**Kick-off: one-unit CubeSat with deployable solar panels**

Our university space lab needs a small camera satellite that students can build, test and fly. We will make two a year: one for ground tests and one for launch. Parts and materials should stay under €25,000 per satellite.

**Launch**
- It must fit a standard one-unit launch box. Its four corner rails are 8.5 mm square and 113.5 mm long, with edges rounded to 1 mm. They measure 100 ± 0.1 mm over all, both ways.
- Stowed, nothing may stand more than 6.5 mm outside the rails.
- Flight mass is under 1 kg. Launch load is 20 g in any direction.
- The satellite stays dead until ejected. Any one of three independent cut-offs must disconnect the loads, and the launch box itself must hold two of them.

**In orbit**
- The camera takes 1280 x 1024 pictures.
- With the sun square on the camera side, or on any of the four long sides, the cells must give at least 2 W.
- The battery alone must carry the average load for 12 hours.
- The radio works at 437 MHz. One failed release device must not silence it.

**On the ground**
- Opened, it must fit our vacuum chamber's 330 mm shelf.
- Students must be able to show the solar panels opening with the satellite standing on an ordinary table, without a gravity rig.
- Cells underneath and stowed antennas need protection from fingers and benches.
- Charging and data checks must work with every outer panel closed.

Please come back with a layout, the main calculations and a frank list of what still needs testing.

**Design reasoning**

**What the brief really asks for**

At 20 g, 1 kg weighs 196 N, or 49 N per rail. The thinnest rail section, at a switch pocket, is about 33 mm², so the stress is 1.5 MPa. Strength doesn't size the frame; threads, seats and the ±0.1 mm over the rails do.

The average load is 39 mA for computer, attitude controller and receiver, 50 for battery heat, 59 for attitude coils, 30 for the transmitter and 7 for camera and sensors: 185 mA.

**Two watts from five directions**

An 80 x 40 mm triple-junction cell gives 2.4 V x 0.5 A = 1.2 W, so each direction needs two. The four long sides take two each. The camera side can't: beside the access opening only 70 mm of width is left, and a cell on its film needs 82.

The deployable paddles supply that direction. Each carries one cell and opens level with the camera face. Folded, it lies over a side panel with its cell outward, so a paddle that fails to open still gives power.

A double-leaf paddle would carry more cells, but its second leaf would pass the 330 mm shelf. One leaf a side ends 145 mm from the centre and spans 290 mm.

**Holding 100 mm over the rails**

Four loose rails bolted to plates would add up the errors of every joint. Instead, two rails and their posts are milled from one 6061-T6 plate, with both running faces cut in one set-up. The same frame, turned half round, makes the other side. Four beams set the width: the front pair is 72 mm long, and each frame adds 14 mm.

The front plate must also fit between the rails, which are 83 mm apart. A close fit would jam on a bad day, so the plate is 82.6 mm wide over its corners. Its M2.5 side screws, at 0.4 N m, each pull 0.4 / (0.2 x 0.0025) = 800 N, and over an open gap they would draw the rails inward. A forked stainless shim, picked to the measured gap, fills each joint before tightening.

**A hinge without a pin**

A pin hinge needs a spring, a latch and a bearing that runs in vacuum. Two curved strips of hard 301 stainless do all three jobs. Each is 46 x 8 x 0.08 mm, curved to 12 mm radius, with 20 mm free to bend. Folded, its stress is about 190,000 x 0.08 / (2 x 12 x 1.3) = 487 MPa along the strip, and as much across it with opposite sign. Together that counts as 487 x √3 = 840 MPa, taken as 900, against a yield of 1,700. I estimate 1,500 MPa at the edges, so their life in repeated folding is still to be worked out.

The pair should drive the paddle with at least 7 N mm, where its cable resists with 1.8. Both figures need a test. The paddle swings up to 55 degrees past straight, returns and locks.

The hinge line stands vertical when the satellite is on its bottom feet, so gravity neither helps nor hinders opening. The strips sit 70 mm apart, and a 46 g paddle loads them with two opposite forces of only 0.45 N x 44 / 70 = 0.3 N.

Convex seats and hollow blocks grip the strips without flattening them. All are milled aluminium.

**Tying down, then letting go**

At 20 g a paddle pulls with 0.046 x 196 = 9 N. A polyethylene line holds it at 50 N, because the four rubber pads don't share the force equally. A leaf spring keeps the tension as the line settles, and a brass cone takes side loads. A nichrome coil on spring legs presses on the line and melts it. A motor or pin puller would cost more mass and money for one use.

**Antennas on a 100 mm plate**

A quarter wave at 437 MHz is 300,000 / 437 / 4 = 172 mm, too long to lie straight on the rear plate. Each spring-wire whip has an 83 mm leg and an 8.5-turn coil at its root, which is both hinge spring and loading coil. One line holds both whips and runs through two heaters. Either heater frees both.

**Electronics and power**

Four upright cards plug into a backplane on the rear plate, 18 mm apart, and brackets tie their front corners to the beams. A horizontal stack would have to be taken apart to reach its middle board.

Two battery cells give 1.88 Ah, or 10 hours; four give 3.76 Ah, or 20 hours. Four ordinary lithium polymer pouches therefore lie in a milled box, under a ribbed lid that stops them swelling. The box hangs on the front plate on insulating washers.

Two rail switches and a remove-before-flight pin each cut the loads off. The switches are worked by plungers in the rear rail ends, which sink flush in the launch box. Four plunger springs push at 1.2 to 2 N each and help separation.

Bought parts include the solar cells, lens, camera module, coils, switches, connectors and screws. Keyed plugs go in only one way round, though those of like size could be swapped, so each lead and its socket need the same label, which isn't in the model yet; the battery and bench feed have latching 3 A plugs that fit no other socket. Paddle leads pass slots in the front plate and cross the hinge gaps wrapped in foil.

**Making two a year**

No tooling pays at this number. Solid pieces are milled or turned from stock; panels, paddles, films and guards are cut flat. One outline serves all four cards.

**Closing it up**

The frames and beams go together first. The rear plate, with antennas, backplane and cards, slides in from behind. The front plate follows with camera, battery and access socket, and is shimmed. Then come the left panel, paddles, top and bottom. The right panel closes last, after the battery is plugged in with the flight pin fitted.

Service loops let the last three panels be plugged in while held open. For service, the right panel comes off first and the battery is unplugged. Clear acrylic guards on spacers and feet cover the bottom cells and rear antennas; the rear guard has four side walls, glued on. Both guards come off before flight, as does the access socket's cap.

**Check against the brief**

- **Volume, two a year:** met; the hinge strips, whips, plunger springs, radio shield and battery straps need only simple formers.
- **Rails:** drawn at 100 x 100 x 113.5 mm; the ±0.1 isn't shown until the drawings share it out over a beam and two frames; measure after shimming. Every free edge has its 1 mm radius, at the rail ends too: with only the outermost one rounded, the others would meet the launch box sharp.
- **6.5 mm outside the rails:** met as drawn. The light sensor's hood stands highest: 5 mm on 1.1 mm of board and film, so 6.1 mm proud. A hood of 8.5 mm would stand 9.6 and miss by 3.1. The room under its 1 mm roof is 4 mm deep, which keeps the sensor's view but takes a sensor of 3.8 mm at most; its height is to be checked before it is bought. Folded clamps and tie screws stand 5 mm proud.
- **Mass:** estimated at 0.94 kg without guards, too near 1 kg to count as met; the parts' masses must be added up before release; to be weighed.
- **20 g:** rail stress is low; the front plate under the battery's 26 N and the camera's 14 N is still to be calculated; the whole satellite is to be tested.
- **Three cut-offs:** provided, two worked by the launch box; to be tested.
- **Camera:** met, 1280 x 1024.
- **2 W:** met at the cells' rating with both paddles open, 2.4 W from each of the five directions. At 70 °C a typical loss of 6.5 mV/K leaves about 2.1 W, so the maker's hot figures must confirm it.
- **12 hours:** met on rated capacity, 20 hours; cold capacity is to be tested.
- **Radio:** two release heaters provided; matching and release are to be tested.
- **330 mm shelf:** met, 290 mm.
- **Opening on a table:** the layout allows it; to be tested.
- **Protection:** met by the two guards. The rear guard stands 13.5 mm off its plate, so with open edges a thin finger could reach the antennas from the side. Its four walls, 66 x 7 mm, leave no gap over 8 mm there and stay 5 mm clear of the whips' sweep.
- **Closed charging and checks:** provided by the front access socket; to be tested.
- **€25,000:** not costed; a priced parts list is needed. Strip hinges, ordinary pouch cells, flat-cut parts and the repeated frame serve it.

These weak spots stay open. Each paddle has only one release heater; if it fails, the camera side gives 1.2 W, not 2, so a second must be fitted. The tip pads catch just 1.6 mm of the paddle's cropped corners; a smaller crop must give them more. With the satellite on its rear feet, a paddle's weight gives about 20 N mm against an estimated lock of 23, so it barely stays open; until the lock is measured, it needs a prop there. The PET films have less heat margin than polyimide, and must change to it unless a heat sum clears them.

design.py (build123d, millimetres) builds the pieces and their assembly, and ends with product, the parts list, where each made piece names the folder of its shop programs. Its other words: bodies: what moves as one, the first standing still; joins: how the copies of a body hold; joints: a tree, each at 0 in the pose drawn; loose: taken away before the rest moves; stops: copies that meet at the end of a range; followers: pushed along until they touch; springs: their two ends; cables: drawn only; order: each copy with the way it comes from, and how far; show: about six seconds of the product at work; flexes: a piece that bends as the hinge; yearly: how many are made in a year; spec: the ratings, loads, sizes and flows of such a product. Part 1 of 3:

FILE: design.py
"""One-unit CubeSat with a camera and two strip-hinged solar paddles, standing on its acrylic ground guards.

Satellite coordinates start at the cube's centre: x along the open paddles, y along the rails (lens at -y), z up.
The left half is the right half turned 180 degrees about y.
"""

import math
from collections import namedtuple
from typing import NamedTuple

from build123d import *


RIGHT, LEFT, REAR, FRONT, UP, DOWN = (1, 0, 0), (-1, 0, 0), (0, 1, 0), (0, -1, 0), (0, 0, 1), (0, 0, -1)
BOTH = (1, -1)
CORNERS = [(a, b) for a in BOTH for b in BOTH]
M1_6, M2, M2_5, M12 = 1.6, 2, 2.5, 12
PITCH = {M1_6: 0.35, M2: 0.4, M2_5: 0.45, M12: 0.5}
CLEAR, CUT = {M2: 2.2, M2_5: 2.7}, {M2: 2.4, M2_5: 2.9}  # screw holes: drilled, and laser cut
SUNK_HEAD, LOW_HEAD, LEAD_IN = {M2: 4.5, M2_5: 5.6}, 4.7, 0.3
SINK = {d: (head - CLEAR[d]) / 2 for d, head in SUNK_HEAD.items()}  # ISO 10642

# Rails, to the CubeSat Design Specification: they slide in the launch box
CUBE, RAIL, RAIL_LENGTH, RAIL_EDGE = 100, 8.5, 113.5, 1
HALF, RAIL_END = CUBE / 2, RAIL_LENGTH / 2
RAIL_IN, RAIL_MID = HALF - RAIL, HALF - RAIL / 2

# Skin
END, PLATE, PANEL, PANEL_PLAY = 49.5, 1.5, 1, 0.25
INSIDE, DECK = END - PLATE, HALF - PANEL
SIDE = 42  # seat of the side panels, sunk to take the folded paddles
FRONT_WIDTH, WING, NOTCH_R, PLATE_PLAY = 88, 40, 1.5, 0.2
BETWEEN_RAILS = RAIL_IN - PLATE_PLAY
SHIM, SHIM_R = (8, 7.5), 0.5  # fills the front plate's play at each rail screw
REAR_PLATE_PLAY = 0.15  # to each rail; its countersunk screws centre it
LUG, LUG_WIDTH, SMALL_LUG, TAB_LUG = 5.5, 6.5, 5.5, 8
LUG_X, LUG_Y, LUG_FACE = 38, 52.5, END + LUG
FACE_LUG_AT, WING_LUG_AT, WING_LUG = (30, 45), (46.5, 37), (7, 6)
TOP_TAB_X = -18
PANEL_SCREW_AT = (37.5, 44.5)

# Frame
POST_IN, POST_Y, HEAD_Z = 35, 41.5, 35
SLIM_POST_IN, SLIM_POST_Y = 38, (-38, -33.5)
BEAM, BEAM_SEAT, LEDGE = 5, 43, 1
FRONT_BEAM_Y, CARD_BEAM_Y, PLATE_SCREW_Y, GUARD_HOLE_Y = -39, -14.5, -48, -2
BEAM_BORE, BEAM_BORE_DEPTH = 4.8, 3
FRONT_BEAM_END, FRONT_BEAM_WEB, CARD_BEAM_END, BEAM_FILLET = 10, 2, 7, 1.5
CORNER_BLOCK_AT = (27, 29.5)
SIDE_SCREW_Z, REAR_SCREW_X, REAR_SCREW_Z = 37.5, 38.5, (30, 0, -30)
SIDE_SCREW_LENGTH, WAFER_HEAD = 6, (4, 0.5)  # the folded paddle's nut plates lie over the front heads

# Openings of the front plate
LENS_AT, LENS_OPENING, CAMERA_SCREWS = (5, 32), 28, (32, 24)
ACCESS_AT, ACCESS_OPENING, ACCESS_R = (31, -8), (10, 36), 2.5
SLOT_X, SLOT_Z, SLOT = 40.5, 23, (3.5, 12)
BATTERY_SCREWS = [(-34, 13), (13, 13), (-21, -40), (21, -40)]
BUSH_D, BUSH_HEIGHT = 4.2, 3.5

# Hinges: tape springs of 301 high-yield strip, temper C1900, which yields at 1700 MPa; folded, a strip bears 900, and 1500 at its edges.
# The two of a paddle drive it with 7 N mm at the least, where its lead takes 1.8. It swings past straight, comes back and locks:
# it then takes 23 N mm to fold it, and 44 the other way. Its own weight gives 20.
HINGE_Z, CLAMP, CLAMP_HEIGHT, CLAMP_PITCH = 35, (15, 11), 5.5, 7
BODY_CLAMP_X, PADDLE_CLAMP_X = 34.5, 65.5
HINGE_X, FOLD, OVERSHOOT = (BODY_CLAMP_X + PADDLE_CLAMP_X) / 2, 90, 55
STRIP_LENGTH, STRIP_WIDTH = PADDLE_CLAMP_X - BODY_CLAMP_X + CLAMP[0], 8
STRIP, STRIP_R, SEAT = 0.08, 12, 2.5
SEAT_RELIEF, SEAT_STEP, BLOCK_STEP, BLOCK_RELIEF = 2, 1, 3, 9.5  # they leave 20 of the strip free to bend and to flatten
STRIP_ARC = math.degrees(STRIP_WIDTH / (STRIP_R + STRIP / 2))
NUT_PLATE = (15, 6, 3)

# Paddles
PADDLE_ROOT, PADDLE_TIP, PADDLE_WIDTH, PADDLE_CROP = 52, 145, 81, 11
PADDLE_CELL_AT, TIP_SCREW_AT = (95.5, 2.5), (141, 2.5)
WINDOW_AT, WINDOW = (140, -9.5), (5, 10)
UPPER_FOIL = [(74, 24), (125, 24), (125, 35), (98, 35), (98, 40), (92, 40), (92, 35), (74, 35)]
LOWER_FOIL = [(53, -28.5), (53, -17), (60, -17), (64, -20), (126, -20), (129, -16), (134, -16), (137, -20), (137, -35), (133, -39), (74, -39), (74, -28.5)]
TAPE_STRIP, EDGE_TAPE_X, FACE_TAPE_AT = (5, 1.5), ((61, 123), (75.5, 103)), ((122.5, -23), (139, -22))  # right paddle, left paddle
BACK_FILM, BACK_FILM_CROP = ((74, 134), (-40, 40)), 13
PAD, PAD_AT, ROOT_PAD_Y = (9, 4), (35, 40), -45.3  # beside the side cells' cropped corners, under the folded paddle's four corners
PAD_HEIGHT = INSIDE - SIDE - PANEL

# Burn heaters: a coil on two spring legs, 0.85 N/mm together. It stands in the way of the taut line, and presses on it with 0.3 to 0.7 N.
HEATER_AT, HEATER_D, HEATER_LENGTH, HEATER_LEGS = (-2, -11.5), 1.6, 6, 5  # from the tip screw
HEATER_BORE, HEATER_LEG_D, HEATER_DROP, HEATER_REACH, HEATER_FOOT, HEATER_BEND = 1.2, 0.4, 3.7, 12, 4, 0.6
HEATER_EYE = (1.9, 0.8)
HEATER_PRESS = 0.8  # how far the bore's wall stands into the line's way
HEATER_RISE = HEATER_PRESS + HEATER_BORE / 2
HEATER_HOLDER, HOLDER_ARM, HOLDER_TIP, HOLDER_RIM, NUT_SLOT = 2.5, 6, 3.5, 1.2, (4.1, 1)

# A folded paddle is tied down near its middle by 0.5 braided polyethylene line, pre-stretched, at 50 N: a sixth of its strength.
# The line is reeved through the tie spring behind the side panel, and stopped there. It comes out through the panel, turns round the hook,
# runs along the paddle's back, comes through the tie hole and the heater's coil, and is hitched and glued, with three turns, in the waist of
# the tie bush. The bush is a windlass: a 4 mm spanner winds it half a turn from snug, and the tip screw locks it. That draws the spring 4.5 out.
# The spring pulls straight on the hook, so friction takes nothing off. The least loaded pad lifts at 60 g, and at 47 g if the line settles by 1 mm.
TIE_HOLE, TIE_Z, TIE_PITCH, TIE_WAIST, TIE_FLATS, TIE_WAY, TIE_PULL = 2, -18, 4, (3.2, 1.5), 4, 5, 50
HOOK_AT = (HINGE_X + HALF, -10)  # where the line turns, over the side panel's middle
HOOK, HOOK_HEAD, HOOK_STEM, HOOK_FINGER, HOOK_SCREW_Y = (11, 26, 2.5), (-3.5, 8, 13.5), 8, (6, 5, 1.3), (-13, -21)
LEAF, LEAF_WIDTH, LEAF_TIP, LEAF_Y = 0.6, 14, 6, (47.5, -5, -36.5)  # 11 N/mm and 850 MPa; its root, the start of its taper, its tip
LEAF_SEAT, LEAF_SCREW_PITCH, LEAF_PLAY, LEAF_CHAMFER = 36.5, 7, 0.5, 0.2
KEEPER_Y, LEAF_FORK = -35.25, 2.8  # a shoulder screw in the leaf's forked tip catches it when the line parts
KEEPER_SHOULDER, KEEPER_HEAD, KEEPER_SLOT, KEEPER_THREAD = (2.5, 1.2), (3.8, 0.9), (0.4, 0.5), 2.5  # DIN 923, M1.6 x 1.2
CONE_Z, CONE_D, CONE_HEIGHT, CONE_FOOT, CONE_ANGLE, CONE_WAY = -20, 5, 3.5, 1.5, 60, 3
CONE_GAP = 0.8  # closes as the line squeezes the pads and bows the paddle

# Cells: 80 x 40 triple-junction assemblies with cover glass
CELL, CELL_CROP, CELL_THICK, FILM, FILM_BORDER = (80, 40), 13.5, 0.3, 0.1, 1
CELL_TAB, CELL_TAB_PITCH, OUTER_TAB_X = (6.5, 0.8), 20, 10
CELL_BACK, CELL_BACK_INSET, PLUS_TAB, PLUS_TAB_X = 0.1, 0.5, 4, 28
DECK_CELL_Y, SIDE_CELL_Y = 28, 24
LEAD_SLOT, LEAD_SLOT_X = (7, 2), -8.5

# Sensor board on the top panel
SENSOR_BOARD, SENSOR_X, SENSOR_THICK = (50, 13), 6, 1
SENSOR_SCREWS = [(x, y) for x in (-15, 27) for y in (3.75, -3.75)]
HOOD, HOOD_EYE, HOOD_EYE_Z = (10, 9, 5), 2, 2.7  # it stands 6.1 over the rails, where 6.5 is allowed; the sensor may be 3.8 high
HOOD_ROOM, SENSOR_LEAD_X, SOLAR_LEAD_X, LEAD_HOLE = (6, 4), -9.5, 20, 6
LEAD_HOLES = [(SENSOR_LEAD_X, 0), (SOLAR_LEAD_X, 0)]
SOLAR_PAD_AT = (2.5, 4.6)  # from the solar lead's hole: plus to its right, minus to its left

# Guards
GUARD, GUARD_R, BOTTOM_GUARD, GUARD_NOTCH = 2, 3, (84, 114), 10
SPACER, FOOT, SPACER_AF, SPACER_STUD, SPACER_THREAD = 8, 10, 5, 6, 5
TAPE = (8, 7.5)
GUARD_SLOT = (88, 4)
GUARD_WALL = (66, 7)  # fits between the rear guard's spacers, and ends 1 short of the rear plate's lugs
CENTRE_Z = FOOT + GUARD + SPACER + HALF

# Plungers in the rear rail ends, and the switches that two of them work
NOSE, OVERTRAVEL, NOSE_D, FLANGE_D, FLANGE, TAIL_D, TAIL_END = 2, 0.3, 2.5, 4, 1.5, 2, 18
STROKE = NOSE + OVERTRAVEL
GUIDE_D, GUIDE, GUIDE_LIP_D, GUIDE_LIP, GUIDE_SUNK, PRESS, RUN = 4.5, 4, 5.5, 1.2, 0.2, 0.03, 0.05
SPRING_D, SPRING_WIRE, SPRING_COILS, SPRING_FREE, SPRING_FLOOR = 2.9, 0.3, 10, 12.5, 15
SPRING_FITTED = SPRING_FLOOR - GUIDE - FLANGE
SWITCH_POCKET_Y, SWITCH_POCKET, SWITCH_SCREW_Y = 33.5, (12, 5.5, 7), 25
EAR, PIN_SWITCH_SCREW_AT = 1.5, (-34.5, -32)
JACK_AT, PIN_FLAG = (0.5 - SLOT_X, -SLOT_Z), (2, 9, 4.5)
PIN_D, PIN_LENGTH, PIN_PULL = 2, 9, 20

# Camera: an M12 x 0.5 board lens before a 1280 x 1024 sensor
LENS_D, GLASS_D = 23.5, 15
LENS_LENGTH, LENS_THREAD, FOCUS, LOCK_DEPTH = 9, 7, 1, 16.5
CAMERA_HOLDER, HOOD_BORE, HOOD_DEPTH, MODULE_SCREWS, MODULE = (38, 29, 24), 26, 13, 20, 26

# Battery
BATTERY_AT, POUCH, POUCHES, BATTERY_PAD = (-5.5, -9.5), (52, 34, 5), 4, 2  # 503450 cells with their protection boards
BATTERY_ROOM, BATTERY_R, BATTERY_WALL, BATTERY_EAR = (56, 35.5), 3.5, 1.5, 4  # takes square corners of 52.5 x 34.5
BATTERY_HEATER, BATTERY_GAP = (48, 30, 0.2), 1  # a film in the middle of the stack; washers keep the box off the skin
STACK_FOOT = BATTERY_WALL + FILM
STACK_MIDDLE = STACK_FOOT + POUCHES // 2 * POUCH[2]
STACK_TOP = STACK_FOOT + POUCHES * POUCH[2] + BATTERY_HEATER[2] + FILM
BATTERY_HEIGHT = STACK_TOP + BATTERY_PAD
BATTERY_DEPTH = BATTERY_HEIGHT - BATTERY_WALL
LID, LID_SCREWS, LID_BOSS, LID_BAY, LID_RIB = 3, (24, 41.5), 5, (17.5, 16), 1.5
POLES = [(-22, s * (LID_BAY[1] + LID_RIB) / 2) for s in BOTH]
HEATER_TAIL_AT = (-POLES[0][0], POLES[0][1])
STRAP, STRAP_WIDTH, STRAP_LEGS = 0.15, 4, (7, 19)
LEAD_WAY, LEAD_BORE, LEAD_LIP_D, LEAD_LIP = 4, 2.4, 6, 0.8  # grommets

# Access port: a 37-way Micro-D socket to MIL-DTL-83513, held from behind under the floor of the opening
ACCESS_CAP, ACCESS_PROUD = (6.4, 32), 14
SOCKET_FLANGE, SOCKET_SHELL, SOCKET_BODY, SOCKET_HOLES = (7.8, 37.7, 2.4), (6.4, 28, 5), (6.9, 27, 5), 32.1
SHELL_WALL, SHELL_R, SHELL_PLAY, CAP_TONGUE, JACKPOST = 0.8, 1.6, 0.2, 4.5, (3.2, 3.3, 6.5, 2.5)  # post: flats, height, stud, thread
ACCESS_DEPTH, ACCESS_FLOOR, ACCESS_WALL, BOSS_D = 3, 1.6, (1.5, 2), 6
ACCESS_SEAT = END - ACCESS_DEPTH - ACCESS_FLOOR

# Boards
BOARD, BACKPLANE, BACKPLANE_SCREWS, BACKPLANE_Y = 1.6, (66, 84), (58, 76), 42
CARD_NAMES, CARD_PITCH = ("Radio", "Attitude", "Computer", "Power"), 18  # the power card faces the open right side
CARD_LENGTH, CARD_HALF, CARD_EAR, CARD_EAR_HALF = 43, 37, 12, 42
BRACKET, BRACKET_SCREW = (11, 6, 5), 8
BRACKET_Z = CARD_EAR_HALF - BRACKET[1] / 2
BRACKET_X = [(k - 1.5) * CARD_PITCH for k in range(len(CARD_NAMES))]
CARD_X = {name: x - BRACKET[2] / 2 - BOARD for name, x in zip(CARD_NAMES, BRACKET_X)}
CARD_FRONT = CARD_BEAM_Y + BEAM / 2
BUS_PITCH, BUS_ROWS, BUS_SOCKET, BUS_PLAY = 2.54, 12, 8.5, 0.5
BUS_FACE = BACKPLANE_Y - BOARD - BUS_SOCKET - BUS_PLAY - CARD_FRONT
SHIELD, SHIELD_SHEET, SHIELD_AT = (24, 44, 5), 0.5, (17, 0)
COAX_AT, COAX_HOLE_AT, COAX_HOLE = (17, 28), (5, -18), 4
Series = namedtuple("Series", "pitch rim depth height wall inset")  # of board sockets; inset: from the card's edge
PICOBLADE, PICO_LOCK = Series(1.25, 1.5, 5.5, 3.5, 0.5, 0), Series(1.5, 2.6, 6.1, 2, 0.25, 0.6)  # 1 A and 3 A
PLUG_IN, PLUG_OUT = 3, 2
PLUGS = {
    "Two-way": (2, PICOBLADE), "Four-way": (4, PICOBLADE),
    "Five-way": (5, PICOBLADE),  # one way is empty: these sockets are always live, and take no burn heater's plug, nor the camera's
    "Battery": (3, PICO_LOCK), "Charge": (4, PICO_LOCK),  # they fit no other socket
}
SOCKETS = {  # card, plug, edge, place along the edge
    "left paddle": ("Power", "Four-way", "front", 30),
    "right paddle": ("Power", "Four-way", "front", 21.5),
    "right panel": ("Power", "Two-way", "front", 14.5),
    "left panel": ("Power", "Two-way", "front", 8.5),
    "battery heater": ("Power", "Five-way", "front", 1),
    "battery": ("Power", "Battery", "front", -22.5),
    "flight pin": ("Power", "Two-way", "front", -33),
    "top panel": ("Power", "Two-way", "top", 17),
    "upper switch": ("Power", "Two-way", "top", 26),
    "antenna heater": ("Power", "Four-way", "top", 35),
    "bottom panel": ("Power", "Two-way", "bottom", 20),
    "lower switch": ("Power", "Two-way", "bottom", 35),
    "sensors": ("Attitude", "Five-way", "top", 17),
    "camera": ("Attitude", "Four-way", "top", 26),
    "y coil": ("Attitude", "Two-way", "top", 35),
    "x coil": ("Attitude", "Two-way", "bottom", 18),
    "z coil": ("Attitude", "Two-way", "bottom", 32),
    "access": ("Computer", "Charge", "bottom", 20),
}

# Attitude coils
COIL, COIL_SECTION, COIL_R = 66, 4, 8
COIL_SCREW_X, COIL_HOLDER, COIL_HOLDER_LIP = 26, (11.5, 12, 5.5), 1.5

# Whip antennas on the rear plate, of silvered spring wire. The coil at a whip's root is both its hinge spring and its loading coil:
# stowed, it is wound up by a quarter turn, to 32 N mm and 1100 MPa. A whip rises straight off the plate, so nothing stands in its sweep.
# One line holds both down, and their springs keep it at 4 N; it runs through two heaters, and either one frees both.
WHIP_D, WHIP_R, WHIP_PITCH, WHIP_TURNS, WHIP_TAIL, WHIP_LEG, WHIP_SWING = 0.7, 1.9, 1, 8.5, 10.5, 83, 90
WHIP_AT, WHIP_PAD_X, WHIP_LINE = (40.5, -12), -40, 0.3  # its coil's axis and its leg's plane; the pad under its tip
FEED_THICK, FEED_X, FEED_Z = 1.2, (9, 37.5), -15  # feed board
WHIP_Y, WHIP_TAIL_Z = END + FEED_THICK + WHIP_D / 2 + WHIP_R, WHIP_AT[1] - WHIP_TURNS * WHIP_PITCH
INSULATOR_X, INSULATOR_WIDTH, INSULATOR, PEG_D, PEG = (15, 43), 6, 3.8, 2.6, 9.7
INSULATOR_Z = (WHIP_TAIL_Z - WHIP_D - INSULATOR_WIDTH, WHIP_TAIL_Z - WHIP_D)
INSULATOR_SCREWS = [(x, sum(INSULATOR_Z) / 2) for x in (18, 26)]
BRAID_PAD_AT, CORE_PAD_AT, WHIP_PADS_X = (14, -COAX_HOLE_AT[1]), (18, -COAX_HOLE_AT[1]), (31.5, 34.5)
LINE_BUSH_AT, LINE_Y = (-(TIE_WAIST[0] + WHIP_LINE) / 2, 37.5), WHIP_Y + WHIP_R + (WHIP_D + WHIP_LINE) / 2
REAR_HEATER_Z, REAR_HOLDER, HEATER_LEAD_AT = 4, (6, 17), (22, 0)
REAR_HEATER_RISE = LINE_Y + WHIP_LINE / 2 - HEATER_RISE - END
SCREW_PAD_D, SCREW_PAD = 5, 3  # inside the plate, behind its M2 threads


class Holes(NamedTuple):
    """Like holes in one face. kind: drill, flat (flat floor), ream or tap; depth: of the full size or the thread."""

    kind: str
    d: float
    depth: float
    out: tuple
    mouths: list
    through: bool = True
    chamfer: float = 0.2

    def over(self, lift=0):
        """A place on each mouth, lifted by what the screw clamps."""
        return [Plane(Vector(mouth) + Vector(self.out) * lift, z_dir=self.out).location for mouth in self.mouths]


def cut_holes(table):
    for row in table.values():
        r = row.d / 2
        half = [(0, 0), (r + row.chamfer, 0), *[(r, -row.chamfer)] * bool(row.chamfer), (r, -row.depth)]
        if row.kind == "tap" and not row.through:  # drilled three pitches deeper than the thread
            r -= PITCH[row.d] / 2
            half += [(r, -row.depth), (r, -row.depth - 3 * PITCH[row.d])]
        point = 0 if row.through or row.kind in ("flat", "ream") else r / math.tan(math.radians(70))
        with Locations(*row.over()):
            add(turned([*half, (0, half[-1][1] - point)]), mode=Mode.SUBTRACT)


def turned(half):
    """A body turned about z from (radius, z) corners."""
    return Solid.revolve(Face(Wire.make_polygon([(r, 0, z) for r, z in half])), 360, Axis.Z)


def rectangle_between(xs, ys, mode=Mode.ADD):
    with Locations((sum(xs) / 2, sum(ys) / 2)):
        Rectangle(abs(xs[1] - xs[0]), abs(ys[1] - ys[0]), mode=mode)


def block_between(xs, ys, zs, mode=Mode.ADD):
    with Locations((sum(xs) / 2, sum(ys) / 2, sum(zs) / 2)):
        Box(abs(xs[1] - xs[0]), abs(ys[1] - ys[0]), abs(zs[1] - zs[0]), mode=mode)


def strap(a, b, width):
    """A round-ended strap between two centres."""
    with Locations(((a[0] + b[0]) / 2, (a[1] + b[1]) / 2)):
        SlotCenterToCenter(math.dist(a, b), width, rotation=math.degrees(math.atan2(b[1] - a[1], b[0] - a[0])))


def bores(d, places):
    with Locations(*places):
        Circle(d / 2, mode=Mode.SUBTRACT)


def grid(size, centre=(0, 0)):
    return [(centre[0] + a * size[0] / 2, centre[1] + b * size[1] / 2) for a, b in CORNERS]


def four(at):
    return [(a * at[0], b * at[1]) for a, b in CORNERS]


def at_y(y, places):
    return [(x, y, z) for x, z in places]


def at_z(z, places):
    return [(x, y, z) for x, y in places]


def on_rails(x, y):
    return [(x, y, s * RAIL_MID) for s in BOTH]


def deck_holes(name, places, depth, through, z=DECK):
    """M2.5 threads in the top and the bottom face; places gives (x, y) for each."""
    return {f"{face} {name}": Holes("tap", M2_5, depth, out, at_z(out[2] * z, xy), through) for face, out, xy in zip(("top", "bottom"), (UP, DOWN), places)}


# ---------------------------------------------------------------- frame

SIDE_SCREWS = [(y, s * SIDE_SCREW_Z) for y in (FRONT_BEAM_Y, PANEL_SCREW_AT[1]) for s in BOTH]
LEAF_SCREWS = [(s * LEAF_SCREW_PITCH / 2, (POST_Y + INSIDE) / 2) for s in BOTH]
PLUNGER_MOUTHS = on_rails(RAIL_MID, RAIL_END)
FRAME_HOLES = {
    "front plate screws": Holes("drill", CLEAR[M2_5], RAIL, RIGHT, on_rails(HALF, PLATE_SCREW_Y), chamfer=SINK[M2_5]),
    "front beam screws": Holes("drill", CLEAR[M2_5], HALF - POST_IN - LEDGE, RIGHT, on_rails(HALF, FRONT_BEAM_Y), chamfer=0),
    "card beam screws": Holes("drill", CLEAR[M2_5], RAIL, RIGHT, on_rails(HALF, CARD_BEAM_Y), chamfer=0),
    "beam screw heads": Holes("flat", BEAM_BORE, BEAM_BORE_DEPTH, RIGHT, on_rails(HALF, FRONT_BEAM_Y) + on_rails(HALF, CARD_BEAM_Y), False, 0),
    "side guard threads": Holes("tap", M2_5, 4.5, RIGHT, on_rails(HALF, GUARD_HOLE_Y), False),
    "side panel threads": Holes("tap", M2, SIDE - POST_IN, RIGHT, [(SIDE, y, z) for y, z in SIDE_SCREWS]),
    "switch thread": Holes("tap", M2, 4.5, LEFT, [(RAIL_IN, SWITCH_SCREW_Y, RAIL_MID)], False),
    "tie spring threads": Holes("tap", M2, SIDE - LEAF_SEAT, LEFT, [(LEAF_SEAT, y, HOOK_AT[1] + aside) for aside, y in LEAF_SCREWS]),
    "keeper thread": Holes("tap", M1_6, 3.2, LEFT, [(LEAF_SEAT, KEEPER_Y, HOOK_AT[1])], False, 0.1),
    "rear plate threads": Holes("tap", M2_5, INSIDE - POST_Y, REAR, [(REAR_SCREW_X, INSIDE, z) for z in REAR_SCREW_Z]),
    "plunger tails": Holes("drill", TAIL_D + 0.2, TAIL_END + STROKE + 1, REAR, PLUNGER_MOUTHS, False, 0),
    "spring rooms": Holes("flat", SPRING_D + 0.4, SPRING_FLOOR, REAR, PLUNGER_MOUTHS, False, 0),
    "flange rooms": Holes("flat", FLANGE_D + 0.3, GUIDE + FLANGE + STROKE, REAR, PLUNGER_MOUTHS, False, 0),
    "guide lips": Holes("flat", GUIDE_LIP_D + 0.2, GUIDE_LIP, REAR, PLUNGER_MOUTHS, False, 0),
    "guide seats": Holes("ream", GUIDE_D, GUIDE, REAR, on_rails(RAIL_MID, RAIL_END - GUIDE_LIP), False, LEAD_IN),
    **deck_holes("panel threads", [[PANEL_SCREW_AT]] * 2, 5.5, False),
}


def make_side_frame():
    with BuildPart() as rail:
        Box(RAIL, RAIL_LENGTH, RAIL)
        fillet(rail.edges(), RAIL_EDGE)
    with BuildPart() as frame:
        with Locations(*[(RAIL_MID, 0, s * RAIL_MID) for s in BOTH]):
            add(rail.part)
        block_between((POST_IN, SIDE), (POST_Y, INSIDE), (-DECK, DECK))
        block_between((SLIM_POST_IN, SIDE), SLIM_POST_Y, (-HEAD_Z, HEAD_Z))
        for s in BOTH:  # heads of the front post, and the ledges that set the beams square
            block_between((POST_IN, SIDE), (-POST_Y, SLIM_POST_Y[1]), (s * HEAD_Z, s * BEAM_SEAT))
            block_between((POST_IN + LEDGE, SIDE), (-POST_Y, SLIM_POST_Y[1]), (s * BEAM_SEAT, s * DECK))
            block_between((RAIL_IN - LEDGE, SIDE), (CARD_FRONT - BEAM, CARD_FRONT), (s * RAIL_IN, s * BEAM_SEAT))
        root, tip = [[HOOK_AT[1] + s * (width / 2 + LEAF_PLAY) for s in BOTH] for width in (LEAF_WIDTH, LEAF_TIP)]  # the tie spring's seats
        block_between((POST_IN, LEAF_SEAT), (POST_Y, INSIDE), root, Mode.SUBTRACT)
        block_between((LEAF_SEAT, SLIM_POST_IN), SLIM_POST_Y, tip)
        with BuildSketch(Plane.YZ.offset(RAIL_IN)):
            with Locations((SWITCH_POCKET_Y, RAIL_MID)):
                RectangleRounded(*SWITCH_POCKET[:2], NOTCH_R)
        extrude(amount=SWITCH_POCKET[2], mode=Mode.SUBTRACT)
        cut_holes(FRAME_HOLES)
    return frame.part


def beam_end_holes(x, depth, through):
    return {f"{name} end": Holes("tap", M2_5, depth, out, [(out[0] * x, 0, RAIL_MID)], through) for name, out in (("right", RIGHT), ("left", LEFT))}


FRONT_BEAM_HOLES = beam_end_holes(POST_IN + LEDGE, 6, False)
CARD_BEAM_HOLES = {
    **beam_end_holes(RAIL_IN, CARD_BEAM_END, True),
    "bracket screws": Holes("drill", CLEAR[M2], BEAM, FRONT, [(x, -BEAM / 2, BRACKET_Z) for x in BRACKET_X]),
}


def make_front_beam():
    """Thin in the middle, where it passes over the camera."""
    half = POST_IN + LEDGE
    with BuildPart() as beam:
        with BuildSketch(Plane.XZ):
            rectangle_between((-half, half), (BEAM_SEAT, DECK))
            with Locations((0, DECK - FRONT_BEAM_WEB - BEAM)):
                RectangleRounded(2 * (half - FRONT_BEAM_END), 2 * BEAM, BEAM_FILLET, mode=Mode.SUBTRACT)
        extrude(amount=BEAM / 2, both=True)
        cut_holes(FRONT_BEAM_HOLES)
    return beam.part


def make_card_beam():
    """Holds the cards' front corners; its middle stands off the panel to let the coil through."""
    half = RAIL_IN - LEDGE - BEAM_FILLET
    with BuildPart() as beam:
        with BuildSketch(Plane.XZ) as profile:
            rectangle_between((-RAIL_IN, RAIL_IN), (BEAM_SEAT, DECK))
            rectangle_between((-half, half), (CARD_EAR_HALF - BRACKET[1], BEAM_SEAT))
            fillet([v for v in profile.vertices().group_by(Axis.Y)[1] if abs(v.X) < RAIL_IN - LEDGE], BEAM_FILLET)
            with Locations((0, BEAM_SEAT + BEAM)):
                RectangleRounded(2 * (RAIL_IN - CARD_BEAM_END), 2 * BEAM, BEAM_FILLET, mode=Mode.SUBTRACT)
        extrude(amount=BEAM / 2, both=True)
        cut_holes(CARD_BEAM_HOLES)
    return beam.part


def end_plate_outline(width, play):
    """Notched at the corners for the rails."""
    with BuildSketch() as outline:
        Rectangle(2 * (RAIL_IN - play), 2 * DECK)
        Rectangle(width, 2 * WING)
        fillet([v for v in outline.vertices() if abs(v.X) < RAIL_IN and abs(v.Y) < RAIL_IN], NOTCH_R)
    return outline.sketch


def end_plate_lugs(top_tab_x, play):
    """Four lugs beside the rails take the top and bottom guards; two take the panels' tabs."""
    with BuildSketch() as lugs:
        for a, b in CORNERS:
            rectangle_between((a * POST_IN, a * (RAIL_IN - play)), (b * (HALF - LUG_WIDTH), b * HALF))
        with Locations((top_tab_x, DECK - TAB_LUG / 2), (0, TAB_LUG / 2 - DECK)):
            Rectangle(LUG_WIDTH, TAB_LUG)
    return lugs.sketch


def lug_holes(y, top_tab_x):
    return {
        **deck_holes("guard threads", [[(s * LUG_X, y) for s in BOTH]] * 2, LUG_WIDTH, True, HALF),
        **deck_holes("tab thread", [[(top_tab_x, y)], [(0, y)]], TAB_LUG, True),
    }


def clamp_screws(x):
    return [(x + a * CLAMP_PITCH / 2, b * HINGE_Z) for a, b in CORNERS]


JACKPOSTS = [(ACCESS_AT[0], ACCESS_AT[1] + s * SOCKET_HOLES / 2) for s in BOTH]
FRONT_HOLES = {
    "camera screws": Holes("drill", CLEAR[M2_5], PLATE, FRONT, at_y(-END, grid(CAMERA_SCREWS, LENS_AT)), chamfer=0),
    "battery screws": Holes("drill", CLEAR[M2], PLATE, FRONT, at_y(-END, BATTERY_SCREWS), chamfer=0),
    "clamp threads": Holes("tap", M2_5, END - POST_Y, FRONT, at_y(-END, clamp_screws(BODY_CLAMP_X) + clamp_screws(-BODY_CLAMP_X))),
    "front guard threads": Holes("tap", M2_5, 5, FRONT, at_y(-LUG_FACE, four(FACE_LUG_AT)), False),
    "jackposts": Holes("drill", CLEAR[M2], ACCESS_FLOOR, REAR, at_y(-ACCESS_SEAT, JACKPOSTS), chamfer=0),
    "pin switch thread": Holes("tap", M2, 4.5, REAR, at_y(-POST_Y, [PIN_SWITCH_SCREW_AT]), False),
    "right rail threads": Holes("tap", M2_5, 4.3, RIGHT, on_rails(BETWEEN_RAILS, PLATE_SCREW_Y), False),
    "left rail threads": Holes("tap", M2_5, 4.3, LEFT, on_rails(-BETWEEN_RAILS, PLATE_SCREW_Y), False),
    **deck_holes("panel threads", [[(s * PANEL_SCREW_AT[0], -PANEL_SCREW_AT[1]) for s in BOTH]] * 2, 5.5, False),
    **lug_holes(-LUG_Y, TOP_TAB_X),
}


def make_front_plate():
    with BuildPart() as plate:
        with BuildSketch(Plane.XZ.offset(INSIDE)):
            add(end_plate_outline(FRONT_WIDTH, PLATE_PLAY))
            bores(LENS_OPENING, [LENS_AT])
            with Locations((SLOT_X, SLOT_Z), (-SLOT_X, SLOT_Z), (-SLOT_X, -SLOT_Z)):  # two paddle leads, and the flight pin
                SlotOverall(SLOT[1], SLOT[0], rotation=90, mode=Mode.SUBTRACT)
        extrude(amount=PLATE)
        with BuildSketch(Plane.XZ.offset(END)):
            add(end_plate_lugs(TOP_TAB_X, PLATE_PLAY))
            with Locations(*four(FACE_LUG_AT)):
                Rectangle(SMALL_LUG, SMALL_LUG)
        extrude(amount=LUG)
        with BuildSketch(Plane.XZ.offset(INSIDE)):  # corner blocks
            for a, b in CORNERS:
                rectangle_between((a * CORNER_BLOCK_AT[0], a * BETWEEN_RAILS), (b * CORNER_BLOCK_AT[1], b * DECK))
        extrude(amount=POST_Y - INSIDE)
        with BuildSketch(Plane.XZ.offset(INSIDE)):  # the access socket's seat
            half, top = ACCESS_OPENING[0] / 2 + ACCESS_WALL[0], ACCESS_AT[1] + ACCESS_OPENING[1] / 2 + ACCESS_WALL[1]
            rectangle_between((ACCESS_AT[0] - half, ACCESS_AT[0] + half), (-CORNER_BLOCK_AT[1], top))
        extrude(amount=ACCESS_SEAT - INSIDE)
        with BuildSketch(Plane.XZ.offset(END)):
            with Locations(ACCESS_AT):
                RectangleRounded(*ACCESS_OPENING, ACCESS_R)
        extrude(amount=-ACCESS_DEPTH, mode=Mode.SUBTRACT)
        with BuildSketch(Plane.XZ.offset(ACCESS_SEAT)):  # passes the socket's shell
            with Locations(ACCESS_AT):
                RectangleRounded(*[size + 2 * SHELL_PLAY for size in SOCKET_SHELL[:2]], SHELL_R + SHELL_PLAY)
        extrude(amount=ACCESS_FLOOR, mode=Mode.SUBTRACT)
        cut_holes(FRONT_HOLES)
    return plate.part


def make_rail_shim():
    """Forked, to go over the started rail screw. Its stock is picked to the measured gap, in steps of 0.05, alike left and right."""
    with BuildPart() as shim:
        with BuildSketch() as outline:
            Rectangle(*SHIM)
            with Locations((0, -SHIM[1] / 2)):
                SlotCenterToCenter(SHIM[1], CUT[M2_5], rotation=90, mode=Mode.SUBTRACT)
            rows = outline.vertices().group_by(Axis.Y)
            fillet(rows[0] + rows[-1], SHIM_R)
        extrude(amount=PLATE_PLAY)
    return shim.part


def turned_too(places):
    return [(s * x, s * z) for s in BOTH for x, z in places]


REAR_HOLDER_SCREWS = [(HEATER_REACH + REAR_HOLDER[0] / 2, s * REAR_HEATER_Z) for s in BOTH]
REAR_HOLES = {
    "post screws": Holes("drill", CLEAR[M2_5], PLATE, REAR, at_y(END, turned_too([(REAR_SCREW_X, z) for z in REAR_SCREW_Z])), chamfer=(LOW_HEAD - CLEAR[M2_5]) / 2),
    "coil screws": Holes("drill", CLEAR[M2], PLATE, REAR, at_y(END, turned_too([(0, COIL_SCREW_X)])), chamfer=0),
    "heater threads": Holes("tap", M2, PLATE + SCREW_PAD, REAR, at_y(END, REAR_HOLDER_SCREWS)),
    "tie bush threads": Holes("tap", M2, PLATE + SCREW_PAD, REAR, at_y(END, turned_too([LINE_BUSH_AT]))),
    "lead ways": Holes("drill", LEAD_WAY, PLATE, REAR, at_y(END, [*turned_too([COAX_HOLE_AT]), HEATER_LEAD_AT])),
    "insulator threads": Holes("tap", M2, PLATE + SCREW_PAD, REAR, at_y(END, turned_too(INSULATOR_SCREWS))),
    "rear guard threads": Holes("tap", M2_5, LUG + PLATE, REAR, at_y(LUG_FACE, four(WING_LUG_AT))),
    "backplane threads": Holes("tap", M2_5, END - BACKPLANE_Y, FRONT, at_y(BACKPLANE_Y, grid(BACKPLANE_SCREWS))),
    **lug_holes(LUG_Y, 0),
}


def make_rear_plate():
    """Its wings close the bays of the folded paddles."""
    with BuildPart() as plate:
        with BuildSketch(Plane.XZ.offset(-END)):
            add(end_plate_outline(CUBE, REAR_PLATE_PLAY))
        extrude(amount=PLATE)
        with BuildSketch(Plane.XZ.offset(-END)):
            add(end_plate_lugs(0, REAR_PLATE_PLAY))
            with Locations(*four(WING_LUG_AT)):
                Rectangle(*WING_LUG)
        extrude(amount=-LUG)
        with BuildSketch(Plane.XZ.offset(-INSIDE)):  # backplane bosses
            with Locations(*grid(BACKPLANE_SCREWS)):
                Circle(BOSS_D / 2)
        extrude(amount=INSIDE - BACKPLANE_Y)
        with BuildSketch(Plane.XZ.offset(-INSIDE)):  # pads for the screws of insulators, heater holder and tie bushes
            for s in BOTH:
                strap(*[(s * x, s * z) for x, z in INSULATOR_SCREWS], SCREW_PAD_D)
            strap(*REAR_HOLDER_SCREWS, SCREW_PAD_D)
            with Locations(*turned_too([LINE_BUSH_AT])):
                Circle(SCREW_PAD_D / 2)
        extrude(amount=SCREW_PAD)
        cut_holes(REAR_HOLES)
    return plate.part


# ---------------------------------------------------------------- panels and cells

def deck_panel_outline(front_tab_x):
    tabs = [(front_tab_x, -LUG_Y), (0, LUG_Y)]
    with BuildSketch() as outline:
        Rectangle(2 * (RAIL_IN - PANEL_PLAY), 2 * (END - PANEL_PLAY))
        for x, y in tabs:
            rectangle_between((x - LUG_WIDTH / 2, x + LUG_WIDTH / 2), (0, math.copysign(LUG_FACE, y)))
        fillet(outline.vertices(), 0.5)
        bores(CUT[M2_5], four(PANEL_SCREW_AT) + tabs)
    return outline.sketch


def make_top_panel():
    with BuildPart() as panel:
        with BuildSketch():
            add(deck_panel_outline(TOP_TAB_X))
            bores(CUT[M2], SENSOR_SCREWS)
            bores(LEAD_HOLE, LEAD_HOLES)
        extrude(amount=PANEL)
    return panel.part


COIL_SCREWS = [(s * COIL_SCREW_X, 0) for s in BOTH]


def make_bottom_panel():
    with BuildPart() as panel:
        with BuildSketch():
            add(deck_panel_outline(0))
            bores(CUT[M2], COIL_SCREWS)
            with Locations((LEAD_SLOT_X, 0)):
                SlotOverall(*LEAD_SLOT, mode=Mode.SUBTRACT)
        extrude(amount=PANEL)
    return panel.part


def make_right_panel():
    with BuildPart() as panel:
        with BuildSketch():
            RectangleRounded(2 * (RAIL_IN - PANEL_PLAY), 2 * (INSIDE - PANEL_PLAY), 1)
            bores(CUT[M2], [(z, y) for y, z in SIDE_SCREWS])
            bores(TIE_WAY, [(-HOOK_AT[1], 0)])  # the tie line passes without touching
            bores(CUT[M2], [(-CONE_Z, 0)])
            with Locations((LEAD_SLOT_X, 0)):
                SlotOverall(*LEAD_SLOT, mode=Mode.SUBTRACT)
        extrude(amount=PANEL)
    return panel.part


def make_left_panel():  # the right one with holes for a coil
    with BuildPart() as panel:
        add(make_right_panel())
        with Locations(*COIL_SCREWS):
            Hole(CUT[M2] / 2)
    return panel.part


def cell_outline():
    with BuildSketch() as outline:
        Rectangle(*CELL)
        chamfer(outline.vertices().group_by(Axis.Y)[-1], CELL_CROP)
    return outline.sketch


def make_cell_film():
    with BuildPart() as film:
        with BuildSketch():
            add(cell_outline())
            offset(amount=FILM_BORDER, kind=Kind.INTERSECTION)
        extrude(amount=FILM)
    return film.part


def make_solar_cell():
    with BuildPart() as cell:
        extrude(cell_outline(), amount=CELL_THICK)
        add(make_cell_back(), mode=Mode.SUBTRACT)
    return cell.part


def make_cell_tabs():
    """The minus pole: the three silver interconnects of the cell's face, on their bar."""
    edge, (wide, lap) = -CELL[1] / 2, CELL_TAB
    with BuildPart() as tabs:
        block_between((-CELL_TAB_PITCH - wide / 2, CELL_TAB_PITCH + wide / 2), (edge - lap / 2, edge), (0, CELL_THICK + FILM))
        with Locations((0, edge + lap / 2, CELL_THICK + FILM / 2)):
            with GridLocations(CELL_TAB_PITCH, 0, 3, 1):
                Box(wide, lap, FILM)
    return tabs.part


def make_cell_back():
    """The plus pole: the cell's back contact, with a tab on the cropped edge and one at each side of the minus bar."""
    edge, (wide, lap) = CELL[1] / 2, CELL_TAB
    outer = (OUTER_TAB_X - wide / 2, OUTER_TAB_X + wide / 2)
    with BuildPart() as back:
        with BuildSketch():
            add(cell_outline())
            offset(amount=-CELL_BACK_INSET, kind=Kind.INTERSECTION)
            rectangle_between(outer, (0, edge))
            for s in BOTH:
                rectangle_between((s * PLUS_TAB_X - PLUS_TAB / 2, s * PLUS_TAB_X + PLUS_TAB / 2), (-edge - lap, 0))
        extrude(amount=CELL_BACK)
        block_between(outer, (edge, edge + lap), (0, CELL_THICK))
    return back.part


def make_rest_pad():
    with BuildPart() as pad:
        with BuildSketch():
            RectangleRounded(*PAD, 1)
        extrude(amount=PAD_HEIGHT)
    return pad.part


def make_sensor_film():  # keeps the board's vias off the panel
    with BuildPart() as film:
        with BuildSketch():
            with Locations((SENSOR_X, 0)):
                RectangleRounded(*SENSOR_BOARD, 1)
            bores(CUT[M2], SENSOR_SCREWS)
            bores(LEAD_HOLE - 0.5, LEAD_HOLES)
        extrude(amount=FILM)
    return film.part


def make_sensor_board():
    with BuildPart() as board:
        with BuildSketch():
            with Locations((SENSOR_X, 0)):
                RectangleRounded(*SENSOR_BOARD, 1)
            bores(CLEAR[M2], SENSOR_SCREWS)
        extrude(amount=SENSOR_THICK)
    return board.part


HOOD_HOLES = {
    "sensor room": Holes("flat", *HOOD_ROOM, DOWN, [(0, 0, 0)], False, LEAD_IN),
    "eye": Holes("drill", HOOD_EYE, HOOD[1] / 2, FRONT, [(0, -HOOD[1] / 2, HOOD_EYE_Z)], False, 0),
}


def make_sensor_hood():
    with BuildPart() as hood:
        with BuildSketch():
            RectangleRounded(*HOOD[:2], 0.5)
        extrude(amount=HOOD[2])
        cut_holes(HOOD_HOLES)
    return hood.part


# ---------------------------------------------------------------- paddles and hinges

def tie_holes(thickness, places, chamfer=LEAD_IN):
    """Countersunk from both sides, so that no edge cuts the line."""
    return {f"tie holes, {side}": Holes("drill", TIE_HOLE, thickness, out, at_z(z, places), chamfer=chamfer) for side, out, z in (("outside", UP, thickness), ("inside", DOWN, 0))}


def cone_radius(height):
    return CONE_D / 2 - (height - CONE_FOOT) * math.tan(math.radians(CONE_ANGLE / 2))


HOOK_SCREWS = [(HOOK[0] - HOOK_STEM / 2, y) for y in HOOK_SCREW_Y]
CUP_AT, CUP_R = (0, CONE_Z - HOOK_AT[1], -HOOK[2]), cone_radius(PAD_HEIGHT - HOOK[2] - CONE_GAP)
CUP_DEPTH = CUP_R / math.tan(math.radians(CONE_ANGLE / 2))
HOOK_HOLES = {"threads": Holes("tap", M2, HOOK[2], UP, at_z(0, HOOK_SCREWS)), "cone's way": Holes("drill", CONE_WAY, HOOK[2], DOWN, [CUP_AT], chamfer=0)}
PADDLE_HOLES = {
    "hook screws": Holes("drill", CLEAR[M2], PLATE, UP, [(HOOK_AT[0] + x, HOOK_AT[1] + y, PLATE) for x, y in HOOK_SCREWS], chamfer=SINK[M2]),
    **tie_holes(PLATE, [(TIP_SCREW_AT[0] + HEATER_AT[0], TIE_Z)]),
}
LEAF_HOLES = tie_holes(LEAF, [(0, s * TIE_PITCH / 2) for s in BOTH], LEAF_CHAMFER)
CONE_PROFILE = [(M2 / 2, 0), (CONE_D / 2, 0), (CONE_D / 2, CONE_FOOT), (cone_radius(CONE_HEIGHT), CONE_HEIGHT), (M2 / 2, CONE_HEIGHT)]
HOLDER_FOOT_X = (HEATER_AT[0] - HEATER_REACH - HEATER_FOOT, HEATER_AT[0] - HEATER_REACH)
HOLDER_FOOT_Y = HEATER_AT[1] - HEATER_LEGS / 2 - HOLDER_RIM

def make_paddle():
    with BuildPart() as paddle:
        with BuildSketch() as outline:
            rectangle_between((PADDLE_ROOT, PADDLE_TIP), (-PADDLE_WIDTH / 2, PADDLE_WIDTH / 2))
            chamfer(outline.vertices().group_by(Axis.X)[-1], PADDLE_CROP)
            fillet(outline.vertices(), 1.5)
            with Locations(WINDOW_AT):
                RectangleRounded(*WINDOW, 0.5, mode=Mode.SUBTRACT)
            bores(CUT[M2_5], clamp_screws(PADDLE_CLAMP_X))
            bores(CUT[M2], [TIP_SCREW_AT])
        extrude(amount=PLATE)
        cut_holes(PADDLE_HOLES)
    return paddle.part


def make_tie_hook():  # its round-edged finger stands off the paddle; its head has the cone's cup; its stem passes the side panel's coil screw
    (right, length, thick), (left, shoulder, head), (width, reach, finger) = HOOK, HOOK_HEAD, HOOK_FINGER
    neck = (right - HOOK_STEM, -head)
    with BuildPart() as hook:
        with BuildSketch() as outline:
            Polygon((left, 0), (left, -head), neck, (neck[0], -length), (right, -length), (right, -head), (shoulder, 0), align=None)
            for corner, r in ((neck, 3.5), ((shoulder, 0), 2), ((left, 0), 1), ((left, -head), 1), ((neck[0], -length), 1), ((right, -length), 1)):
                fillet(outline.vertices().sort_by_distance(corner)[0], r)
        extrude(amount=-thick)
        with BuildSketch(Plane.XZ):
            with Locations((width / 2, finger / 2 - thick)):
                SlotOverall(width, finger)
        extrude(amount=-reach)
        with Locations(CUP_AT):
            Cone(CUP_R, 0, CUP_DEPTH, align=(Align.CENTER, Align.CENTER, Align.MIN), mode=Mode.SUBTRACT)
        cut_holes(HOOK_HOLES)
    return hook.part


def make_tie_bush():
    """Hexagonal, with a waist for the line."""
    with BuildPart() as bush:
        with BuildSketch():
            Circle(TIE_WAIST[0] / 2)
        extrude(amount=TIE_WAIST[1])
        with BuildSketch(Plane.XY.offset(TIE_WAIST[1])):
            RegularPolygon(TIE_FLATS / 2, 6, major_radius=False)
        extrude(amount=BUSH_HEIGHT - TIE_WAIST[1])
        Hole(CLEAR[M2] / 2)
    return bush.part


def make_tie_spring():  # a flat leaf, screwed to the rear post; its tip slides on the front post, under the keeper's head
    root, taper, tip = LEAF_Y
    side = [(LEAF_TIP / 2, tip), (LEAF_WIDTH / 2, taper), (LEAF_WIDTH / 2, root)]
    with BuildPart() as leaf:
        with BuildSketch() as outline:
            Polygon(*side, *[(-x, y) for x, y in side[::-1]], align=None)
            fillet([v for v in outline.vertices() if abs(v.Y - taper) > 1], 1)
            bores(CUT[M2], LEAF_SCREWS)
            with Locations((0, tip)):
                SlotCenterToCenter(2 * (KEEPER_Y - tip), LEAF_FORK, rotation=90, mode=Mode.SUBTRACT)
        extrude(amount=LEAF)
        cut_holes(LEAF_HOLES)
    return leaf.part


def make_locating_cone():
    return make_turned(CONE_PROFILE)


def make_paddle_film():  # bare metal sheds no heat: with this on its back the paddle stays under 70 C in the sun
    (hook_x, hook_y), (tip_x, tip_y), play = HOOK_AT, TIP_SCREW_AT, 0.5
    with BuildPart() as film:
        with BuildSketch() as outline:
            rectangle_between(*BACK_FILM)
            chamfer(outline.vertices().group_by(Axis.X)[-1], BACK_FILM_CROP)
            rectangle_between((hook_x + HOOK_HEAD[0] - play, hook_x + HOOK[0] + play), (hook_y - HOOK[1] - play, hook_y + play), Mode.SUBTRACT)
            rectangle_between((tip_x + HOLDER_FOOT_X[0] - play, tip_x), (tip_y + HOLDER_FOOT_Y - play, tip_y + HOLDER_ARM / 2 + play), Mode.SUBTRACT)
        extrude(amount=FILM)
    return film.part


def make_tape_strip():
    with BuildPart() as tape:
        with BuildSketch():
            Rectangle(*TAPE_STRIP)
        extrude(amount=FILM)
    return tape.part


def make_foil(corners):
    with BuildPart() as foil:
        with BuildSketch():
            Polygon(*corners, align=None)
        extrude(amount=FILM)
    return foil.part


def make_upper_foil():
    return make_foil(UPPER_FOIL)


def make_lower_foil():
    return make_foil(LOWER_FOIL[::-1])


CLAMP_SCREWS = [(s * CLAMP_PITCH / 2, 0) for s in BOTH]
STRIP_SCREWS = [(x - HINGE_X + dx, 0) for x in (BODY_CLAMP_X, PADDLE_CLAMP_X) for dx, _ in CLAMP_SCREWS]
SEAT_HOLES = {"screws": Holes("drill", CLEAR[M2_5], SEAT, DOWN, at_z(0, CLAMP_SCREWS))}
BLOCK_HOLES = {"screws": Holes("drill", CLEAR[M2_5], CLAMP_HEIGHT, UP, at_z(CLAMP_HEIGHT, CLAMP_SCREWS), chamfer=SINK[M2_5])}
NUT_PLATE_HOLES = {"threads": Holes("tap", M2_5, NUT_PLATE[2], UP, at_z(0, CLAMP_SCREWS))}


def make_hinge_strip():
    """Curved across its width like a tape measure: it folds elastically, snaps straight and locks."""
    with BuildPart() as strip:
        with BuildSketch(Plane.XZ):
            rectangle_between((-STRIP_LENGTH / 2, STRIP_LENGTH / 2), (SEAT, SEAT + STRIP))
        axis = Axis((0, 0, SEAT - STRIP_R), RIGHT)
        revolve(strip.pending_faces[0].rotate(axis, -STRIP_ARC / 2), axis, STRIP_ARC)
        with Locations(*STRIP_SCREWS):
            Hole(CUT[M2_5] / 2, CLAMP_HEIGHT)
    return strip.part


def make_clamp_seat():
    """Crowned to the strip's curve, so that clamping doesn't flatten it; stepped at both ends, so that it goes in either way round."""
    with BuildPart() as seat:
        with BuildSketch(Plane.YZ):
            rectangle_between((-CLAMP[1] / 2, CLAMP[1] / 2), (0, CLAMP_HEIGHT))
            with Locations((0, SEAT - STRIP_R)):
                Circle(STRIP_R, mode=Mode.INTERSECT)
        extrude(amount=CLAMP[0] / 2, both=True)
        for s in BOTH:
            block_between((s * (CLAMP[0] / 2 - SEAT_RELIEF), s * CLAMP[0]), (-CLAMP[1], CLAMP[1]), (SEAT_STEP, CLAMP_HEIGHT), Mode.SUBTRACT)
        cut_holes(SEAT_HOLES)
    return seat.part


def make_clamp_block():
    """Hollow to the strip's curve, and relieved at both ends as far as its seat."""
    with BuildPart() as block:
        with BuildSketch(Plane.YZ):
            rectangle_between((-CLAMP[1] / 2, CLAMP[1] / 2), (0, CLAMP_HEIGHT))
            bores(2 * (STRIP_R + STRIP), [(0, SEAT - STRIP_R)])
        extrude(amount=CLAMP[0] / 2, both=True)
        chamfer(block.edges().group_by(Axis.Z)[-1], LEAD_IN)
        with BuildSketch():
            with GridLocations(CLAMP[0], 0, 2, 1):
                RectangleRounded(2 * SEAT_RELIEF, BLOCK_RELIEF, NOTCH_R)
        extrude(amount=BLOCK_STEP, mode=Mode.SUBTRACT)
        cut_holes(BLOCK_HOLES)
    return block.part


def make_nut_plate():
    with BuildPart() as plate:
        with BuildSketch():
            RectangleRounded(*NUT_PLATE[:2], 1)
        extrude(amount=-NUT_PLATE[2])
        cut_holes(NUT_PLATE_HOLES)
    return plate.part


HEATER_FEET = [s * HEATER_LEGS / 2 for s in BOTH]
HEATER_HOLDER_HOLES = {
    "screw": Holes("drill", CLEAR[M2], HEATER_HOLDER - NUT_SLOT[1], DOWN, [(0, 0, NUT_SLOT[1] - HEATER_HOLDER)], chamfer=0),
    "heater legs": Holes("drill", HEATER_LEG_D + 0.1, HEATER_FOOT, LEFT, [(HOLDER_FOOT_X[0], HEATER_AT[1] + y, PLATE + HEATER_RISE - HEATER_DROP) for y in HEATER_FEET], chamfer=0),
}


def make_heater_holder():  # bonded to the paddle's back; its slot keeps the tip screw's nut from turning
    (heel, toe), half = HOLDER_FOOT_X, HOLDER_ARM / 2
    with BuildPart() as holder:
        with BuildSketch() as outline:
            rectangle_between((heel, HOLDER_TIP), (-half, half))
            rectangle_between((heel, toe), (HOLDER_FOOT_Y, half))
            fillet(outline.vertices().sort_by_distance((toe, -half))[0], 3.5)
        extrude(amount=-HEATER_HOLDER)
        block_between((-NUT_SLOT[0] / 2, NUT_SLOT[0] / 2), (-half, half), (-HEATER_HOLDER, NUT_SLOT[1] - HEATER_HOLDER), Mode.SUBTRACT)
        cut_holes(HEATER_HOLDER_HOLES)
    return holder.part


def make_heater():
    """The nichrome coil, drawn from its middle; the tie line runs through it."""
    with BuildPart() as heater:
        with BuildSketch(Plane.XZ):
            Circle(HEATER_D / 2)
            Circle(HEATER_BORE / 2, mode=Mode.SUBTRACT)
        extrude(amount=HEATER_LENGTH / 2, both=True)
    return heater.part


def make_spring_leg():  # a heater comes on two of these, which stay cold; the eye is crimped round its end turns
    top = -(HEATER_D + HEATER_EYE[0]) / 4
    with BuildPart() as leg:
        with BuildLine() as path:
            FilletPolyline((0, 0, top), (0, 0, -HEATER_DROP), (-HEATER_REACH - HEATER_FOOT, 0, -HEATER_DROP), radius=HEATER_BEND)
        with BuildSketch(Plane.XY.offset(top)):
            Circle(HEATER_LEG_D / 2)
        sweep(path=path.line)
        with BuildSketch(Plane.XZ):
            Circle(HEATER_EYE[0] / 2)
            Circle(HEATER_D / 2, mode=Mode.SUBTRACT)
        extrude(amount=HEATER_EYE[1] / 2, both=True)
    return leg.part


def make_brass_bush():
    with BuildPart() as bush:
        with BuildSketch():
            Circle(BUSH_D / 2)
            Circle(CLEAR[M2] / 2, mode=Mode.SUBTRACT)
        extrude(amount=BUSH_HEIGHT)
    return bush.part



PLUNGER_PROFILE = [
    (0, NOSE), ((NOSE_D - RUN) / 2 - LEAD_IN, NOSE), ((NOSE_D - RUN) / 2, NOSE - LEAD_IN), ((NOSE_D - RUN) / 2, -GUIDE),
    (FLANGE_D / 2, -GUIDE), (FLANGE_D / 2, -GUIDE - FLANGE), (TAIL_D / 2, -GUIDE - FLANGE),
    (TAIL_D / 2, LEAD_IN - TAIL_END), (TAIL_D / 2 - LEAD_IN, -TAIL_END), (0, -TAIL_END),
]
GUIDE_PROFILE = [
    (NOSE_D / 2, -GUIDE_SUNK), (GUIDE_LIP_D / 2, -GUIDE_SUNK), (GUIDE_LIP_D / 2, -GUIDE_LIP), ((GUIDE_D + PRESS) / 2, -GUIDE_LIP),
    ((GUIDE_D + PRESS) / 2, LEAD_IN - GUIDE), ((GUIDE_D + PRESS) / 2 - LEAD_IN, -GUIDE), (NOSE_D / 2, -GUIDE),
]


def make_turned(profile):
    with BuildPart() as piece:
        with BuildSketch(Plane.XZ):
            Polygon(*profile, align=None)
        revolve(axis=Axis.Z)
    return piece.part


def make_plunger():
    return make_turned(PLUNGER_PROFILE)


def make_plunger_guide():
    return make_turned(GUIDE_PROFILE)


def make_grommet():
    """Drawn from the face of its wall."""
    lip = [(LEAD_BORE / 2, LEAD_LIP), (LEAD_LIP_D / 2, LEAD_LIP), (LEAD_LIP_D / 2, 0), (LEAD_WAY / 2, 0)]
    return make_turned([*lip, *[(r, -PLATE - z) for r, z in lip[::-1]]])


def make_plunger_spring():
    with BuildPart() as spring:
        with BuildSketch():
            Circle(SPRING_D / 2)
            Circle(SPRING_D / 2 - SPRING_WIRE, mode=Mode.SUBTRACT)
        extrude(amount=SPRING_FITTED)
    return spring.part


def make_rail_switch():
    """Long-stroke microswitch 8.3 x 5.3 x 7, drawn from its button's tip; its ear lies on the rail."""
    face, screw = -RAIL / 2, SWITCH_SCREW_Y - RAIL_END + TAIL_END
    with BuildPart() as switch:
        block_between((-5.9, 2.4), (-9.6, -2.6), (-2.65, 2.65))
        block_between((face - EAR, face), (screw - 2.5, -9.6), (-2.65, 2.65))
        with BuildSketch(Plane.YZ.offset(face)):
            with Locations((screw, 0)):
                Circle(CLEAR[M2] / 2)
        extrude(amount=-EAR, mode=Mode.SUBTRACT)
        with BuildSketch(Plane.XZ):
            Circle(0.95)
        extrude(amount=7.2, mode=Mode.SUBTRACT)
    return switch.part


def make_switch_button():
    with BuildPart() as button:
        with BuildSketch(Plane.XZ):
            Circle(0.9)
        extrude(amount=4.6)
    return button.part


def make_pin_switch():
    """Jack whose contact stays open while the remove-before-flight pin is in it."""
    with BuildPart() as switch:
        with BuildSketch(Plane.XZ.offset(INSIDE)):
            with Locations(JACK_AT):
                Rectangle(3.8, 7)
            bores(PIN_D, [JACK_AT])
        extrude(amount=-PIN_LENGTH - 0.5)
        with BuildSketch(Plane.XZ.offset(POST_Y)):
            strap((JACK_AT[0] + 0.5, JACK_AT[1] - 3.5), PIN_SWITCH_SCREW_AT, 4.6)
            bores(CLEAR[M2], [PIN_SWITCH_SCREW_AT])
        extrude(amount=-EAR)
    return switch.part


def make_flight_pin():
    """Drawn from the jack's mouth; its flag stands in the front plate's slot, and the jack's contact spring holds it."""
    r = (PIN_D - RUN) / 2
    with BuildPart() as pin:
        with BuildSketch():
            RectangleRounded(*PIN_FLAG[:2], 0.5)
        extrude(amount=PIN_FLAG[2])
        add(make_turned([(0, 0), (0, -PIN_LENGTH), (r - LEAD_IN, -PIN_LENGTH), (r, LEAD_IN - PIN_LENGTH), (r, 0)]))
    return pin.part


# ---------------------------------------------------------------- camera, battery and access port

CAMERA_HOLES = {
    "plate threads": Holes("tap", M2_5, 5, UP, at_z(0, grid(CAMERA_SCREWS)), False),
    "lens thread": Holes("tap", M12, CAMERA_HOLDER[2] - HOOD_DEPTH, UP, [(0, 0, -HOOD_DEPTH)], chamfer=LEAD_IN),
    "focus lock": Holes("tap", M2_5, CAMERA_HOLDER[1] / 2 - M12 / 2 + 0.5, REAR, [(0, CAMERA_HOLDER[1] / 2, -LOCK_DEPTH)]),
    "module threads": Holes("tap", M2, 4.3, DOWN, at_z(-CAMERA_HOLDER[2], grid((MODULE_SCREWS,) * 2)), False),
}


def make_camera_holder():  # its bore is the lens hood
    with BuildPart() as holder:
        with BuildSketch():
            RectangleRounded(*CAMERA_HOLDER[:2], 2)
        extrude(amount=-CAMERA_HOLDER[2])
        Hole(HOOD_BORE / 2, HOOD_DEPTH)
        chamfer(holder.edges().filter_by(GeomType.CIRCLE).group_by(Axis.Z)[-1].sort_by(SortBy.RADIUS)[-1], LEAD_IN)
        cut_holes(CAMERA_HOLES)
    return holder.part
